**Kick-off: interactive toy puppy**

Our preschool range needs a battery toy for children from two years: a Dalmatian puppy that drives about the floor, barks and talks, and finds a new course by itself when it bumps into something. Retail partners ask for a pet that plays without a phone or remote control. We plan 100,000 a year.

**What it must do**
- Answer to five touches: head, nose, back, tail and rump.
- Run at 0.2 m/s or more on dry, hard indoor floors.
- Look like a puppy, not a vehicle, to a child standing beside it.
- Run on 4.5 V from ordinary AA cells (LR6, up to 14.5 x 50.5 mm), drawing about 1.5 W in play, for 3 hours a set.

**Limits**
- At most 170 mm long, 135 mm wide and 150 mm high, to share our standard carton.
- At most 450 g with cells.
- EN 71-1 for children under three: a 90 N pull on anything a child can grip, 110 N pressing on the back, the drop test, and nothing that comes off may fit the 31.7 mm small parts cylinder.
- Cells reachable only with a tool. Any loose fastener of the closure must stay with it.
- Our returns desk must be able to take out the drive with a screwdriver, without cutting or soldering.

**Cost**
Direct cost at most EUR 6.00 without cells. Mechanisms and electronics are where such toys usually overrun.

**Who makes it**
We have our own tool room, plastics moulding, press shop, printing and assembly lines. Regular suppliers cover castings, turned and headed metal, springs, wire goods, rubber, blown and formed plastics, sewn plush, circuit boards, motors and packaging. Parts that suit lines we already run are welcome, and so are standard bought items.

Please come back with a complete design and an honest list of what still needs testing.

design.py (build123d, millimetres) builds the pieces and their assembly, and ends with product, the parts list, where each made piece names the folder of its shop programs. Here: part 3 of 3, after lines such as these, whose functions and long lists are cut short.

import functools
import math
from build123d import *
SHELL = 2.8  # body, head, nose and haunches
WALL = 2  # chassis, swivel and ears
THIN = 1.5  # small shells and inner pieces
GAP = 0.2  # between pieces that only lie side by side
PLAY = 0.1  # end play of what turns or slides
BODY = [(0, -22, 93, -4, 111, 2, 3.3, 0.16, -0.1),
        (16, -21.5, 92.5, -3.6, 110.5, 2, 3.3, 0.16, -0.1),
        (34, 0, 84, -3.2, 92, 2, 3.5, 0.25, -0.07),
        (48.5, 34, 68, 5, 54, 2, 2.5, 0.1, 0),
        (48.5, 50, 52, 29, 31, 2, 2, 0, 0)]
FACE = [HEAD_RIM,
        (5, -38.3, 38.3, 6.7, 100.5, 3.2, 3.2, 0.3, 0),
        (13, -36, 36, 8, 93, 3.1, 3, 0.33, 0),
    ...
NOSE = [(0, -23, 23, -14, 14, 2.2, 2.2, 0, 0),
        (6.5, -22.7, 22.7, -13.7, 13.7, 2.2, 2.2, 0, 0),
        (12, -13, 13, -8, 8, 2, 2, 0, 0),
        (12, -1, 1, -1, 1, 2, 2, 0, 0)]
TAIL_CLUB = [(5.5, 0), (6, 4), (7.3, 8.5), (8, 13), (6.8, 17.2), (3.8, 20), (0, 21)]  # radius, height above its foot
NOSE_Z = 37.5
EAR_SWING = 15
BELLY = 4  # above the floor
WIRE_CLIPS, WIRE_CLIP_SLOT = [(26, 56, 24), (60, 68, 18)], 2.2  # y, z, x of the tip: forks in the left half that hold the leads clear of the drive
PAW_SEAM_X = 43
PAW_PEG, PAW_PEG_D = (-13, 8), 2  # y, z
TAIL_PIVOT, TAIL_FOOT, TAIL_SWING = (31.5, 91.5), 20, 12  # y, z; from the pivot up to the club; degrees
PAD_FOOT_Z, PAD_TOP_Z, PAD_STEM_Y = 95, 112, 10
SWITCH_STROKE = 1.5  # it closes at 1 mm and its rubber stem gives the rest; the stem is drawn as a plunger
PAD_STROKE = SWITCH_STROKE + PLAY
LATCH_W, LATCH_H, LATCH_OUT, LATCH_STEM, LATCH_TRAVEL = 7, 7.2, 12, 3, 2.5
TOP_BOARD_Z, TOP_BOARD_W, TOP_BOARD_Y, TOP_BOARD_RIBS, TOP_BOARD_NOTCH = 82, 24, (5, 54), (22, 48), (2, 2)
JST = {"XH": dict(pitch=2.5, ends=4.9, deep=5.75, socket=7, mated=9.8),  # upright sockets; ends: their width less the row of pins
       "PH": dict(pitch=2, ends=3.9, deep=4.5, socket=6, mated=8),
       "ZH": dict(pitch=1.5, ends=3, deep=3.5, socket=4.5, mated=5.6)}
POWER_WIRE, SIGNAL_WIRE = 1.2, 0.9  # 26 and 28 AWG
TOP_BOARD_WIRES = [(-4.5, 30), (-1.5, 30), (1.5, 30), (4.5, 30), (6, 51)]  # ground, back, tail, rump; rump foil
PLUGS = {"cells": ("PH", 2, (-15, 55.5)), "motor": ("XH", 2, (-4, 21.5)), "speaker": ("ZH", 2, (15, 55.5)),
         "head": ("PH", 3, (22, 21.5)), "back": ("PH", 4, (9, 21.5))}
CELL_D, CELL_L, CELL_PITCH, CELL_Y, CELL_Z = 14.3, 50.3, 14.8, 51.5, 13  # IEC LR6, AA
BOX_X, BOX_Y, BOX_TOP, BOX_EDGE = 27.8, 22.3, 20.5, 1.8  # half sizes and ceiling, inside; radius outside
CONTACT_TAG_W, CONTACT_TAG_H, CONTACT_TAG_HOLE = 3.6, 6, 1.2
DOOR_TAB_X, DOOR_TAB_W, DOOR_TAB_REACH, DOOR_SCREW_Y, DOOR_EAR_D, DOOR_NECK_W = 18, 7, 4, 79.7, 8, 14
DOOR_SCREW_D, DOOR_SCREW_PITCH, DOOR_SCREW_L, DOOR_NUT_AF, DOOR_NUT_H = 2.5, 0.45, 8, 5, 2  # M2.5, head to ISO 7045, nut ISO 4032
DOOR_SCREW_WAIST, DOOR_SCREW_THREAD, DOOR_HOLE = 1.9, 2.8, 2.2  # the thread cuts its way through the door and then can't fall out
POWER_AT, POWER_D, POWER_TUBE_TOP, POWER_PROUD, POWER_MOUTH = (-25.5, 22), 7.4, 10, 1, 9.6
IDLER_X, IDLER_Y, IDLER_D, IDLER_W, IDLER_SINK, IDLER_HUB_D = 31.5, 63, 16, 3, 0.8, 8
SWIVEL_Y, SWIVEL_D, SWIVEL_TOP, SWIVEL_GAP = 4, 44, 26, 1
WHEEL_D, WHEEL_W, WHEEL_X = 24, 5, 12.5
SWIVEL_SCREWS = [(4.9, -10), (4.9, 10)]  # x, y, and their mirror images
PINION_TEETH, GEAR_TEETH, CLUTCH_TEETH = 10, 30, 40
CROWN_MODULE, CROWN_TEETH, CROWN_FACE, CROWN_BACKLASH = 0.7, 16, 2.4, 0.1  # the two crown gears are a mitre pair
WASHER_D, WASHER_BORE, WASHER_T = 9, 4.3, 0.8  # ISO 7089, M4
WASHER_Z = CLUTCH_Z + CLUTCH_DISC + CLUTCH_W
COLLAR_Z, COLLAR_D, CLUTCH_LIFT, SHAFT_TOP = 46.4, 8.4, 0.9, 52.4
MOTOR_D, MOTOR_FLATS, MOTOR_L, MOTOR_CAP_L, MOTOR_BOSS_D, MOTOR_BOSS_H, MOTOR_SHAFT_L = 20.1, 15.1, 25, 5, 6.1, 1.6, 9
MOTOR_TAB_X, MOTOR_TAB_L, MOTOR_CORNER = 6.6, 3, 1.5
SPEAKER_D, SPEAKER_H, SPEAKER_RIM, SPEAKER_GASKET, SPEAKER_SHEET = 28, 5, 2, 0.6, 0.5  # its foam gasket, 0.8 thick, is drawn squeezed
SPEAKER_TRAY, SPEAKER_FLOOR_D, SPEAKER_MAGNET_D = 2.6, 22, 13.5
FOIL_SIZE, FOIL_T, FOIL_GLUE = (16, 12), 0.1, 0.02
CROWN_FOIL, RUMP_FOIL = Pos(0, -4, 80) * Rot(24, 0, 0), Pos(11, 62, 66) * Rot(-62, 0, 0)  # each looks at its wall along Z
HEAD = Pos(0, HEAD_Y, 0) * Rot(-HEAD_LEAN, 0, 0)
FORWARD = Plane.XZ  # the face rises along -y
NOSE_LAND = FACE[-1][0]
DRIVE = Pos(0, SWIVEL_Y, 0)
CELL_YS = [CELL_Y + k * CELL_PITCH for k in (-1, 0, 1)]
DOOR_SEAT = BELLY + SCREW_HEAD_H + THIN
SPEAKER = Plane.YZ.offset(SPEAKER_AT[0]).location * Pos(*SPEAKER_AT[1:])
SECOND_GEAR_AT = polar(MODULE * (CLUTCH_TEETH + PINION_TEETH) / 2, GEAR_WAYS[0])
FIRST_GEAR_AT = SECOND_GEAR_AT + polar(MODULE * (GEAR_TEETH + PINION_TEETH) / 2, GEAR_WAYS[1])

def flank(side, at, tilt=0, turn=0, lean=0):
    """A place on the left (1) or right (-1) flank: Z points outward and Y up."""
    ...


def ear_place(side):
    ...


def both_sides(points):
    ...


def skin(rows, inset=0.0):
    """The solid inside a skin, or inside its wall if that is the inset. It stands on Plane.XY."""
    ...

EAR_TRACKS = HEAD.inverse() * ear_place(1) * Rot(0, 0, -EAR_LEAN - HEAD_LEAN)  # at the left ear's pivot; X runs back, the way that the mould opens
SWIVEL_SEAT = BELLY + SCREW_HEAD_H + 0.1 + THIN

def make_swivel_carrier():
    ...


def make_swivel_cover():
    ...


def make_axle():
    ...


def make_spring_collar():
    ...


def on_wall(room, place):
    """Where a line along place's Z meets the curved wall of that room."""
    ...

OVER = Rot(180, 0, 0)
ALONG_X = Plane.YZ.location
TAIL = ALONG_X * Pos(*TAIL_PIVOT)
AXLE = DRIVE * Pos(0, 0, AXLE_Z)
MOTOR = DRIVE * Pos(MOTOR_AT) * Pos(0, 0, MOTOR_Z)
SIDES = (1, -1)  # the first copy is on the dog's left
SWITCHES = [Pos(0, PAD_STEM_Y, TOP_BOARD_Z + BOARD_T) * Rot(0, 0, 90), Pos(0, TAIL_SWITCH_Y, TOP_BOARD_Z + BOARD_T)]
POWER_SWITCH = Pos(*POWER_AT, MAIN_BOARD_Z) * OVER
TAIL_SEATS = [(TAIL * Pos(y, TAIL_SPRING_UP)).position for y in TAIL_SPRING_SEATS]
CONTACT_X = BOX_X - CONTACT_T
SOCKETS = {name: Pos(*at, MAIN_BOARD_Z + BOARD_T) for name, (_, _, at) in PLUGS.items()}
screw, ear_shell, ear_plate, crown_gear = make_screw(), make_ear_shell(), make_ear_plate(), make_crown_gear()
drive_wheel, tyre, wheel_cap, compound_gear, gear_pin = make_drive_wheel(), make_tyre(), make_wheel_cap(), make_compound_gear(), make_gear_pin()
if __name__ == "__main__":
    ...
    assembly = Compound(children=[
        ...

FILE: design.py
        DRIVE * Pos(0, 0, COLLAR_Z) * make_spring_collar(),  # Spring collar-1
        DRIVE * make_swivel_carrier(),  # Swivel carrier-1
        DRIVE * make_swivel_cover(),  # Swivel cover-1
        *[DRIVE * Pos(x, y, SWIVEL_SEAT - THIN) * OVER * screw for x, y in both_sides(SWIVEL_SCREWS)],  # Swivel screw
        AXLE * ALONG_X * make_axle(),  # Axle-1
        AXLE * ALONG_X * crown_gear,  # Crown gear-1
        AXLE * Rot(0, 0, 180 / CROWN_TEETH) * crown_gear,  # Crown gear-2
        *[AXLE * flank(side, (WHEEL_X, 0, 0)) * drive_wheel for side in SIDES],  # Drive wheel
        *[AXLE * flank(side, (WHEEL_X, 0, 0)) * tyre for side in SIDES],  # Tyre
        *[AXLE * flank(side, (WHEEL_X, 0, 0)) * wheel_cap for side in SIDES],  # Wheel cap
    ])

    def copies(name, count):
        return [f"{name}-{k + 1}" for k in range(count)]

    def made(folder, material, finish, **more):
        return {"folder": folder, "material": material, "finish": finish, **more}

    def hinge(name, on, at, axis, **more):
        return {"name": name, "type": "hinge", "on": on, "moves": name, "at": at, "axis": axis, **more}

    def slide(name, at, axis, travel, **more):
        return {"name": name, "type": "slide", "on": "frame", "moves": name, "at": at, "axis": axis, "range": travel, **more}

    def put(names, way=None, travel=None, **more):
        step = {"put": [names] if isinstance(names, str) else names, **more}
        return {**step, "from": way, "travel": travel} if way else step

    def lead(finish, d, *stops):
        return {"d": d, "finish": f"{finish} plastic", "through": [["frame", Vector(at), Vector(way)] for at, way in stops]}

    def plug_pin(name, k):
        series, ways, _ = PLUGS[name]
        return SOCKETS[name].position + ((k - (ways - 1) / 2) * JST[series]["pitch"], 0, JST[series]["mated"]), BELOW

    def over_plug(name, k):
        return plug_pin(name, k)[0] + (0, 0, 5), BELOW

    def in_clip(clip, k):
        y, z, tip = WIRE_CLIPS[clip]
        return (tip + 1 + k, y, z), BEHIND

    def head_loop(k):
        """The slack of a lead from the head, between its fork and its plug."""
        return ((25 + k, 54, 57), BEHIND), ((20, 59 + k, 57), RIGHT), ((15 - k, 54, 57), AHEAD), ((23 - 4 * k, 30, 53), AHEAD)

    ABOVE, BELOW, LEFT, RIGHT, AHEAD, BEHIND = (0, 0, 1), (0, 0, -1), (1, 0, 0), (-1, 0, 0), (0, -1, 0), (0, 1, 0)
    FACING = Plane(HEAD * FORWARD.location).z_dir
    EAR_OUT = [Plane(ear_place(side)).z_dir for side in SIDES]
    WHITE, BLACK, GREY, NATURAL = "white plastic", "black plastic", "light grey plastic", "#ece8dc plastic"
    ABS, ACETAL, NYLON = "ABS", "acetal (POM)", "PA6"
    MOTOR_NAME = "small brushed DC motor 130, 6 V, 12500 rpm, knurled shaft"
    SWITCH_NAME = "tactile switch 6x6x5, silicone dome and stem, 1 mm travel, surface mount"
    LATCH_NAME = "PCB latching push switch 7 x 7, self-locking"
    FOIL = {"bought": "self-adhesive copper foil touch pad 16 x 12", "material": "copper", "finish": "copper", "grams": 0.17}
    ALL_PLUGS = ["Two-way plug-1", "Motor plug-1", "Speaker plug-1", "Three-way plug-1", "Four-way plug-1"]
    HEAD_SHIFT = 4  # sideways, onto the pegs of the left half
    TAG_TOP = BOX_TOP + CONTACT_TAG_H
    MOTOR_TABS = [(MOTOR * Pos(side * MOTOR_TAB_X, 1, MOTOR_L + MOTOR_TAB_L - 0.7)).position for side in (-1, 1)]
    SPEAKER_TABS = [(SPEAKER * Pos(x, (SPEAKER_FLOOR_D + SPEAKER_MAGNET_D) / 4, -SPEAKER_TRAY - SPEAKER_SHEET - 0.6)).position for x in (-1.5, 1.5)]
    NOSE_FOIL_AT, NOSE_HOLE_AT = ((HEAD * FORWARD.location * Pos(0, NOSE_Z, NOSE_LAND + z)).position for z in (NOSE[-1][0] - SHELL - FOIL_T, -SHELL))
    CROWN_FOIL_AT = on_wall(HEAD * FORWARD.location * skin(FACE, SHELL + FOIL_T), HEAD * CROWN_FOIL)
    RUMP_FOIL_AT = on_wall(Plane.YZ * skin(BODY, SHELL + FOIL_T), RUMP_FOIL)

    def side_steps(name, k, out, inside):
        haunch, paw = [f"Haunch screw-{2 * k - 1}", f"Haunch screw-{2 * k}"], [f"Paw screw-{2 * k - 1}", f"Paw screw-{2 * k}"]
        return [put(f"{name} body half-1"), put(f"Idler wheel-{k}", inside, 40), put(f"Idler pin-{k}", inside, 40),
                put(f"Haunch base-{k}", out, 25), put(f"Haunch shell-{k}", out, 25), put(haunch, inside, 45),
                put(f"@{name.lower()} paw", out, 35), put(paw, inside, 45)]

    def ear_way(side):
        """The ear's pegs slide into their slots from the front."""
        back = Plane(HEAD * EAR_TRACKS).x_dir
        return -side * back.X, -back.Y, -back.Z

    product = {
        "name": "Interactive robot puppy toy",
        "yearly": 100000,
        "pieces": {
            "Left body half": made("left_body_half", ABS, WHITE),
            "Right body half": made("right_body_half", ABS, WHITE),
            "Face": made("face", ABS, WHITE),
            "Head back": made("head_back", ABS, WHITE),
            "Nose": made("nose", ABS, BLACK),
            "Ear shell": made("ear_shell", ABS, WHITE),
            "Ear plate": made("ear_plate", ABS, BLACK),
            "Haunch shell": made("haunch_shell", ABS, WHITE),
            "Haunch base": made("haunch_base", ABS, WHITE),
            "Left paw outer": made("left_paw_outer", ABS, WHITE),
            "Left paw inner": made("left_paw_inner", ABS, WHITE),
            "Right paw outer": made("right_paw_outer", ABS, WHITE),
            "Right paw inner": made("right_paw_inner", ABS, WHITE),
            "Left tail half": made("left_tail_half", ABS, BLACK),
            "Right tail half": made("right_tail_half", ABS, BLACK),
            "Back pad": made("back_pad", ABS, WHITE),
            "Speaker clamp": made("speaker_clamp", ABS, WHITE),
            "Chassis": made("chassis", ABS, WHITE),
            "Battery door": made("battery_door", ABS, WHITE),
            "Power button": made("power_button", ABS, WHITE),
            "Gearbox case": made("gearbox_case", ABS, GREY),
            "Gearbox lid": made("gearbox_lid", ACETAL, GREY),
            "Motor cap": made("motor_cap", ABS, GREY),
            "Swivel carrier": made("swivel_carrier", ACETAL, NATURAL),
            "Swivel cover": made("swivel_cover", ACETAL, WHITE),
            "Pinion": made("pinion", ACETAL, NATURAL),
            "Compound gear": made("compound_gear", ACETAL, NATURAL),
            "Clutch hub": made("clutch_hub", ACETAL, NATURAL),
            "Clutch gear": made("clutch_gear", ACETAL, NATURAL),
            "Spring collar": made("spring_collar", ACETAL, NATURAL),
            "Crown gear": made("crown_gear", ACETAL, NATURAL),
            "Drive wheel": made("drive_wheel", ACETAL, NATURAL),
            "Wheel cap": made("wheel_cap", ACETAL, NATURAL),
            "Idler wheel": made("idler_wheel", ACETAL, NATURAL),
            "Tyre": made("tyre", "TPE", "dark grey rubber"),
            "Drive shaft": made("drive_shaft", "bolt steel 23MnB4", "nickel"),  # hardened, as is the axle: both spring back from a landing
            "Axle": made("axle", "bolt steel 23MnB4", "nickel"),
            "Idler pin": made("idler_pin", "cold-heading steel C10C", "nickel"),
            "Bridge contact": made("bridge_contact", "spring steel", "nickel"),
            "End contact": made("end_contact", "spring steel", "nickel"),
            "Cell spring": made("cell_spring", "spring steel", "nickel"),
            "Clutch spring": made("clutch_spring", "stainless steel 304", "stainless steel"),
            "Tail spring": made("tail_spring", "stainless steel 304", "stainless steel"),
            "Main board": made("main_board", "FR4", "green"),
            "Switch board": made("switch_board", "FR4", "green"),
            **{f"{name} screw": {"bought": "TAPPING 2.6x8"} for name in
               ("Body", "Head", "Nose", "Haunch", "Paw", "Speaker", "Chassis", "Board", "Case", "Lid", "Swivel")},
            "Door screw": {"bought": "captive pan head screw M2.5x8, cross recess, waisted shank", "material": "steel", "finish": "zinc steel", "grams": 0.45,
                           "threads": [{"male": True, "d": DOOR_SCREW_D, "pitch": DOOR_SCREW_PITCH, "from": (0, 0, DOOR_SCREW_THREAD - DOOR_SCREW_L), "to": (0, 0, -DOOR_SCREW_L)}]},
            "Door nut": {"bought": "ISO4032 M2.5"},
            "Clutch washer": {"bought": "ISO7089 M4"},
            "Gear pin": {"bought": "ISO2338 2x16"},
            "Cell": {"bought": "CELL AA"},
            "Motor": {"bought": MOTOR_NAME, "material": "steel", "finish": "zinc steel", "grams": 16.6},
            "Motor shaft": {"bought": MOTOR_NAME, "material": "steel", "finish": "steel", "grams": 0.27},
            "Motor capacitor": {"bought": "ceramic disc capacitor 100 nF 50 V", "material": "ceramic", "finish": "#c8862c plastic", "grams": 0.15},
            "Speaker": {"bought": "speaker 28 x 5, 8 ohm 0.5 W", "material": "steel", "finish": "zinc steel", "grams": 5.5},
            "Switch": {"bought": SWITCH_NAME, "material": NYLON, "finish": BLACK, "grams": 0.2},
            "Switch button": {"bought": SWITCH_NAME, "material": "silicone", "finish": "light grey rubber", "grams": 0.02},
            "Power switch": {"bought": LATCH_NAME, "material": NYLON, "finish": BLACK, "grams": 0.62},
            "Power switch stem": {"bought": LATCH_NAME, "material": ACETAL, "finish": WHITE, "grams": 0.08},
            "Two-way plug": {"bought": "JST PH connector, 2 ways, 2 A: socket B2B-PH-K with plug PHR-2", "material": NYLON, "finish": NATURAL, "grams": 0.25},
            "Motor plug": {"bought": "JST XH connector, 2 ways, 3 A: socket B2B-XH-A with plug XHP-2", "material": NYLON, "finish": NATURAL, "grams": 0.4},
            "Speaker plug": {"bought": "JST ZH connector, 2 ways, 1 A: socket B2B-ZR with plug ZHR-2", "material": NYLON, "finish": NATURAL, "grams": 0.12},
            "Three-way plug": {"bought": "JST PH connector, 3 ways, 2 A: socket B3B-PH-K with plug PHR-3", "material": NYLON, "finish": NATURAL, "grams": 0.35},
            "Four-way plug": {"bought": "JST PH connector, 4 ways, 2 A: socket B4B-PH-K with plug PHR-4", "material": NYLON, "finish": NATURAL, "grams": 0.45},
            "Nose foil": FOIL, "Crown foil": FOIL, "Rump foil": FOIL,
        },
        "bodies": {
            "frame": ["Chassis-1"],
            "swivel": ["Swivel carrier-1", "Swivel cover-1", *copies("Swivel screw", 4)],
            "wheels": ["Axle-1", "Crown gear-1", *copies("Drive wheel", 2), *copies("Tyre", 2), *copies("Wheel cap", 2)],
            "drive shaft": ["Drive shaft-1", "Crown gear-2", "Clutch hub-1", "Clutch spring-1", "Spring collar-1"],
            "clutch lift": ["Clutch washer-1"],
            "clutch": ["Clutch gear-1"],
            "second gear": ["Compound gear-2"],
            "first gear": ["Compound gear-1"],
            "rotor": ["Motor shaft-1", "Pinion-1"],
            "left idler": ["Idler wheel-1"],
            "right idler": ["Idler wheel-2"],
            "tail": ["Left tail half-1", "Right tail half-1"],
            "left ear": ["Ear plate-1", "Ear shell-1"],
            "right ear": ["Ear plate-2", "Ear shell-2"],
            "back pad": ["Back pad-1"],
            "power button": ["Power button-1"],
            "back switch": ["Switch button-1"],
            "tail switch": ["Switch button-2"],
            "power switch": ["Power switch stem-1"],
        },
        "joins": [
            ["Left tail half-1", "Right tail half-1", "weld"],  # tail, paws and ears are solvent-welded along their seams
            *[[f"{name} paw outer-1", f"{name} paw inner-1", "weld"] for name in ("Left", "Right")],
            *[[f"Ear shell-{k}", f"Ear plate-{k}", "weld"] for k in (1, 2)],
            ["Nose foil-1", "Nose-1", "glue"], ["Crown foil-1", "Face-1", "glue"], ["Rump foil-1", "Left body half-1", "glue"],
            ["Idler pin-1", "Left body half-1", "press"], ["Idler pin-2", "Right body half-1", "press"],
            *[[name, "Chassis-1", "snap"] for name in (*copies("Bridge contact", 2), *copies("End contact", 2))],  # square hooks; they are undone from above
            ["Door nut-1", "Chassis-1", "press"],  # a finger of each body half keeps it down in its nest
            ["Cell spring-1", "Bridge contact-2", "solder"], ["Cell spring-2", "Bridge contact-1", "solder"], ["Cell spring-3", "End contact-2", "solder"],
            ["Switch-1", "Switch board-1", "solder"], ["Switch-2", "Switch board-1", "solder"],
            *[[name, "Main board-1", "solder"] for name in ("Power switch-1", *ALL_PLUGS)],
            ["Motor capacitor-1", "Motor-1", "solder"],
            ["Pinion-1", "Motor shaft-1", "press"],
            *[[name, "Gearbox case-1", "press"] for name in copies("Gear pin", 2)],
            *[[name, "Drive shaft-1", "press"] for name in ("Crown gear-2", "Clutch hub-1", "Spring collar-1")],
            *[[name, "Axle-1", "press"] for name in ("Crown gear-1", *copies("Drive wheel", 2))],
            *[[f"{name}-{k}", f"Drive wheel-{k}", "press"] for name in ("Tyre", "Wheel cap") for k in (1, 2)],  # the cap keeps the tyre on the wheel's pegs
        ],
        "joints": [
            hinge("swivel", "frame", DRIVE.position, ABOVE),
            hinge("wheels", "swivel", AXLE.position, LEFT),
            hinge("drive shaft", "swivel", DRIVE.position, ABOVE),
            slide("clutch lift", DRIVE.position, ABOVE, [0, CLUTCH_LIFT]),  # gear and washer both turn and rise on the hub's nose
            hinge("clutch", "clutch lift", DRIVE.position, ABOVE),
            hinge("second gear", "frame", DRIVE.position + SECOND_GEAR_AT, ABOVE),
            hinge("first gear", "frame", DRIVE.position + FIRST_GEAR_AT, ABOVE),
            hinge("rotor", "frame", MOTOR.position, ABOVE),
            hinge("left idler", "frame", (IDLER_X, IDLER_Y, IDLER_D / 2), LEFT),
            hinge("right idler", "frame", (-IDLER_X, IDLER_Y, IDLER_D / 2), LEFT),
            hinge("tail", "frame", TAIL.position, RIGHT, range=[0, TAIL_SWING]),
            # The ears swing freely: the jolt of a bump throws them forward, and their weight lays them back on the rear stops
            hinge("left ear", "frame", ear_place(1).position, -EAR_OUT[0], range=[0, EAR_SWING], holds_by="load"),
            hinge("right ear", "frame", ear_place(-1).position, EAR_OUT[1], range=[0, EAR_SWING], holds_by="load"),
            slide("back pad", (0, PAD_STEM_Y, PAD_FOOT_Z), BELOW, [-PLAY, PAD_STROKE]),
            slide("power button", (*POWER_AT, POWER_TUBE_TOP), ABOVE, [0, LATCH_TRAVEL + GAP]),
            slide("power switch", POWER_SWITCH.position, ABOVE, [0, LATCH_TRAVEL]),
            *[slide(f"{name} switch", place.position, BELOW, [0, SWITCH_STROKE]) for name, place in zip(("back", "tail"), SWITCHES)],
        ],
        "stops": [
            *[{"joint": "tail", "at": at, "between": ["Left tail half-1", "Left body half-1"]} for at in (0, TAIL_SWING)],
            *[{"joint": joint, "at": at, "between": [f"Ear plate-{k}", stop]}
              for k, joint in ((1, "left ear"), (2, "right ear")) for at, stop in ((0, "Head back-1"), (EAR_SWING, "Face-1"))],
            {"joint": "back pad", "at": -PLAY, "between": ["Back pad-1", "Right body half-1"]},
            {"joint": "back pad", "at": PAD_STROKE, "between": ["Back pad-1", "Left body half-1"]},
            {"joint": "power button", "at": 0, "between": ["Power button-1", "Chassis-1"]},
        ],
        "couples": [
            {"follows": "drive shaft", "drive": "wheels", "ratio": -1, "between": ["Crown gear-2", "Crown gear-1"]},
            {"follows": "clutch", "drive": "drive shaft", "ratio": 1, "between": ["Clutch gear-1", "Clutch hub-1"]},
            {"follows": "second gear", "drive": "clutch", "ratio": -CLUTCH_TEETH / PINION_TEETH, "between": ["Compound gear-2", "Clutch gear-1"]},
            {"follows": "first gear", "drive": "second gear", "ratio": -GEAR_TEETH / PINION_TEETH, "between": ["Compound gear-1", "Compound gear-2"]},
            {"follows": "rotor", "drive": "first gear", "ratio": -GEAR_TEETH / PINION_TEETH, "between": ["Pinion-1", "Compound gear-1"]},
        ],
        "followers": [
            {"joint": "clutch lift", "between": ["Clutch gear-1", "Clutch hub-1"], "toward": -1},  # it ratchets at 33 mN m: the tyres slip at 25, and the motor stalls at 55
            {"joint": "back switch", "between": ["Switch button-1", "Back pad-1"], "toward": -1},
            {"joint": "tail switch", "between": ["Switch button-2", "Left tail half-1"], "toward": -1},
            {"joint": "power switch", "between": ["Power switch stem-1", "Power button-1"], "toward": -1},
        ],
        "springs": [{"copy": "Tail spring-1", "from": ["tail", TAIL_SEATS[0]], "to": ["frame", TAIL_SEATS[1]]},
                    {"copy": "Clutch spring-1", "from": ["drive shaft", (0, SWIVEL_Y, COLLAR_Z)], "to": ["clutch lift", (0, SWIVEL_Y, WASHER_Z + WASHER_T)]}],
        "rolls": {"along": AHEAD, "driven_by": "wheels",
                  "wheels": [["wheels", "Tyre-1"], ["wheels", "Tyre-2"], ["left idler", "Idler wheel-1"], ["right idler", "Idler wheel-2"]]},
        # One motor, geared 36 to 1 in a greased gearbox. The mitre pair gives the swivel the wheels' whole torque:
        # when the body is stopped, the swivel walks round until the wheels find a free way.
        "drives": [{"joint": "wheels", "by": ["Motor-1", "Motor shaft-1"], "rated": 0.014, "peak": 0.055, "speed": 1250, "brake": False}],
        # Supply: three AA cells in series, 4.5 V, by the cell lead to J1 (PH, 2 ways), a 1.1 A resettable fuse and two MOSFETs back to back.
        # Power button: the latching switch under the main board works the gates of that pair, which cuts the whole supply without the controller.
        # 3.3 V rail: MCP1700 on the main board, 30 mA, for the controller and the sound store.
        # Motor: 0.3 A running, 0.75 A at stall, behind its own 0.35 A resettable fuse. AO3400A low-side switch (5.7 A) with a Schottky diode;
        # its shunt tells the controller that the puppy is stuck; motor lead, J2 (XH, 2 ways).
        # Speaker: PAM8302A, 0.5 W; speaker lead, J3 (ZH, 2 ways).
        # Nose and crown foils: the controller's touch inputs, read between the motor's pulses; head lead, J4 (PH, 3 ways, the middle one empty).
        # Back switch, tail switch and rump foil: controller inputs by way of the switch board; four-way lead, J5 (PH, 4 ways).
        # Each foil gets its lead on the bench, before it is stuck on, and a dab of hot melt relieves each soldered end.
        # The leads from body and head lie in the left half's forks; these and the speaker's have a loop, to lower the chassis 60 mm and pull their plugs.
        "cables": [
            lead("red", POWER_WIRE, ((-CONTACT_X, CELL_YS[0], TAG_TOP), ABOVE), ((-28, 43, 30), BEHIND), ((-28, 60, 30), BEHIND),
                 ((-25, 66, 38), ABOVE), ((-18, 61, 50), AHEAD), plug_pin("cells", 0)),
            lead("black", POWER_WIRE, ((CONTACT_X, CELL_YS[2], TAG_TOP), ABOVE), ((18, 67, 36), RIGHT), ((-4, 64, 48), (-1, -0.3, 0.4)),
                 ((-9, 60, 50), (-1, -1, 0)), plug_pin("cells", 1)),
            *[lead(finish, POWER_WIRE, (MOTOR_TABS[k], BEHIND), (MOTOR_TABS[k] + (0, 9, 0), BEHIND), over_plug("motor", k), plug_pin("motor", k))
              for k, finish in enumerate(("red", "black"))],
            *[lead("yellow", SIGNAL_WIRE, (SPEAKER_TABS[k], RIGHT), ((25 + k, 60, 47 + 2 * k), BEHIND), ((24 + k, 73, 48 + 2 * k), BEHIND),
                   ((17, 80, 50 + 2 * k), RIGHT), ((10 + 2 * k, 70, 52 + 2 * k), AHEAD), over_plug("speaker", k), plug_pin("speaker", k))
              for k in (0, 1)],
            lead("blue", SIGNAL_WIRE, (NOSE_FOIL_AT, -FACING), (NOSE_HOLE_AT, -FACING), ((16, -28, 48), (1, 0.3, 0.7)), ((24, -12, 58), BEHIND), in_clip(0, 0),
                 *head_loop(0), over_plug("head", 2), plug_pin("head", 2)),
            lead("green", SIGNAL_WIRE, (CROWN_FOIL_AT, (1, 0, -0.6)), ((12, -14, 88), (1, 0, -1)), ((22, -4, 73), (0.2, 1, -0.7)), in_clip(0, 1),
                 *head_loop(1), over_plug("head", 0), plug_pin("head", 0)),
            *[lead(finish, SIGNAL_WIRE, ((x, y, TOP_BOARD_Z), BELOW), ((x + 8, 44, 72), (1, 1, -0.3)), in_clip(1, k), ((x + 8, 68, 62), (-1, 0, -0.5)),
                   ((x - 18, 54, 58 + k), AHEAD), ((x + 7, 32, 56), AHEAD), over_plug("back", k), plug_pin("back", k))
              for k, (finish, (x, y)) in enumerate(zip(("black", "white", "orange", "blue"), TOP_BOARD_WIRES))],
            lead("blue", SIGNAL_WIRE, (RUMP_FOIL_AT, (0, -1, -0.5)), ((8, 60, 76), AHEAD), ((*TOP_BOARD_WIRES[4], TOP_BOARD_Z), ABOVE)),
        ],
        "order": [
            {"group": "left paw", "steps": [put("Left paw inner-1"), put("Left paw outer-1", LEFT, 20)]},
            {"group": "right paw", "steps": [put("Right paw inner-1"), put("Right paw outer-1", RIGHT, 20)]},
            {"group": "left side", "steps": [
                *side_steps("Left", 1, LEFT, RIGHT),
                put("Speaker-1", RIGHT, 45), put("Speaker clamp-1", RIGHT, 45), put(copies("Speaker screw", 2), RIGHT, 45)]},
            {"group": "right side", "steps": side_steps("Right", 2, RIGHT, LEFT)},
            {"group": "nose", "steps": [put("Nose-1"), put("Nose foil-1", -FACING, 15)]},
            {"group": "face", "steps": [put("Face-1"), put("@nose", FACING, 15), put(copies("Nose screw", 2), -FACING, 35), put("Crown foil-1", -FACING, 35)]},
            *[{"group": f"{name} ear", "steps": [put(f"Ear plate-{k + 1}"), put(f"Ear shell-{k + 1}", EAR_OUT[k], 20)]} for k, name in enumerate(("left", "right"))],
            {"group": "head", "steps": [
                put("Head back-1"), put("@left ear", ear_way(1), 45), put("@right ear", ear_way(-1), 45), put("@face", FACING, 45), put(copies("Head screw", 4), -FACING, 45)]},
            {"group": "tail", "steps": [put("Left tail half-1"), put("Right tail half-1", RIGHT, 12), put("Tail spring-1", BEHIND, 12)]},
            {"group": "switch board", "steps": [put("Switch board-1"), put(["Switch-1", "Switch button-1"], ABOVE, 10), put(["Switch-2", "Switch button-2"], ABOVE, 10)]},
            *[{"group": f"{name} wheel", "steps": [put(f"Drive wheel-{k}"), put(f"Tyre-{k}", inside, 10), put(f"Wheel cap-{k}", inside, 10)]}
              for k, name, inside in ((1, "left", RIGHT), (2, "right", LEFT))],
            {"group": "axle", "steps": [
                put("Axle-1"), put("Crown gear-1", LEFT, 20), put("@left wheel", LEFT, 10), put("@right wheel", RIGHT, 10)]},
            {"group": "shaft", "steps": [put("Drive shaft-1"), put("Crown gear-2", ABOVE, 40)]},
            {"group": "lid", "steps": [put("Gearbox lid-1"), put(["Motor-1", "Motor shaft-1"], ABOVE, 15), put("Pinion-1", BELOW, 10)]},
            {"group": "drive unit", "steps": [  # the shaft's head stands on an anvil in the open swivel while hub and collar are pressed on
                put("Gearbox case-1"), put(copies("Gear pin", 2), ABOVE, 22), put("Swivel carrier-1", BELOW, 20), put("@shaft", BELOW, 50), put("Clutch hub-1", ABOVE, 22),
                put("Clutch gear-1", ABOVE, 22), put("Compound gear-2", ABOVE, 22), put("Compound gear-1", ABOVE, 22), put("Clutch washer-1", ABOVE, 22),
                put("Clutch spring-1", ABOVE, 22), put("Spring collar-1", ABOVE, 15), put("@lid", ABOVE, 15), put("Motor cap-1", ABOVE, 32),
                put(copies("Lid screw", 4), ABOVE, 40), put("Motor capacitor-1", ABOVE, 10),
                put("@axle", BELOW, 25), put("Swivel cover-1", BELOW, 12), put(copies("Swivel screw", 4), BELOW, 15)]},
            {"group": "main board", "steps": [put("Main board-1"), put(["Power switch-1", "Power switch stem-1"], BELOW, 10),
                                              put(ALL_PLUGS, ABOVE, 10)]},  # sockets; their plugs, drawn as one with them, go in with the leads
            {"group": "right bridge", "steps": [put("Bridge contact-1"), put("Cell spring-2", LEFT, 8)]},
            {"group": "left bridge", "steps": [put("Bridge contact-2"), put("Cell spring-1", RIGHT, 8)]},
            {"group": "minus contact", "steps": [put("End contact-2"), put("Cell spring-3", RIGHT, 8)]},
            {"group": "chassis", "steps": [
                put("Chassis-1"), put("End contact-1", BELOW, 25), put("@right bridge", BELOW, 25), put("@left bridge", BELOW, 25), put("@minus contact", BELOW, 25),
                put("Door nut-1", ABOVE, 20), put("Power button-1", ABOVE, 32), put("@drive unit", ABOVE, 35), put(copies("Case screw", 2), ABOVE, 30),
                put("@main board", ABOVE, 60), put(copies("Board screw", 2), ABOVE, 20)]},
            put("@left side"),
            put("@switch board", RIGHT, 40),  # from here on the left half lies on its flank, and holds each thing that is put in
            put("Rump foil-1", (-1, -0.1, -0.5), 60),
            put("@tail", RIGHT, 30),
            put("@head", path=[(-HEAD_SHIFT, 0, 0), (0, -50, 0)]),
            put("Back pad-1", ABOVE, 35),
            put("@right side", RIGHT, 65),
            put(copies("Body screw", 4), RIGHT, 45),
            put("@chassis", BELOW, 85),
            put(copies("Chassis screw", 4), BELOW, 15),
            put(copies("Cell", 3), BELOW, 20),
            put("Battery door-1", turn={"at": (0, CELL_Y - BOX_Y - THIN, BELLY + WALL), "axis": RIGHT, "angle": 20}, path=[(0, 4, -1.5), (0, 0, -15)]),
            put("Door screw-1", path=[(0, 0, -DOOR_SCREW_L), (0, 0, -6)], lead=DOOR_SCREW_PITCH, at=(0, DOOR_SCREW_Y, DOOR_SEAT)),
        ],
        "carries": [{"on": ["Left body half-1", "Right body half-1"], "newtons": 110}],  # a child leans on its back: the compression test of EN 71-1
        "show": [
            {"move": {"back pad": PAD_STROKE}, "seconds": 0.4},
            {"move": {"back pad": 0, "wheels": 540}, "seconds": 1.4},
            {"move": {"left ear": EAR_SWING, "right ear": EAR_SWING}, "seconds": 0.4},
            {"move": {"swivel": 360, "left ear": 0, "right ear": 0}, "seconds": 1.5},
            {"move": {"tail": TAIL_SWING}, "seconds": 0.5},
            {"move": {"tail": 0, "wheels": 1080}, "seconds": 1.8, "steady": True},
        ],
        "spec": {"grams": 384, "size": [None, 120, 130], "volts": 4.5, "watts": 1.5, "run_hours": 3, "use": "toy",
                 "loads": [{"on": "Left tail half-1", "newtons": 90, "way": ABOVE}, {"on": "Face-1", "newtons": 90, "way": AHEAD},
                           {"on": "Left tail half-1", "newtons": 90, "way": LEFT, "at": (TAIL * Pos(0, TAIL_FOOT + TAIL_CLUB[3][1], TAIL_CLUB[3][0])).position},
                           {"on": "Ear shell-1", "newtons": 90, "way": EAR_OUT[0], "at": (ear_place(1) * Pos(0, -45, THIN)).position},
                           {"on": "Left paw outer-1", "newtons": 90, "way": LEFT, "at": (PAW_SEAM_X, *PAW_PEG)}]},
    }
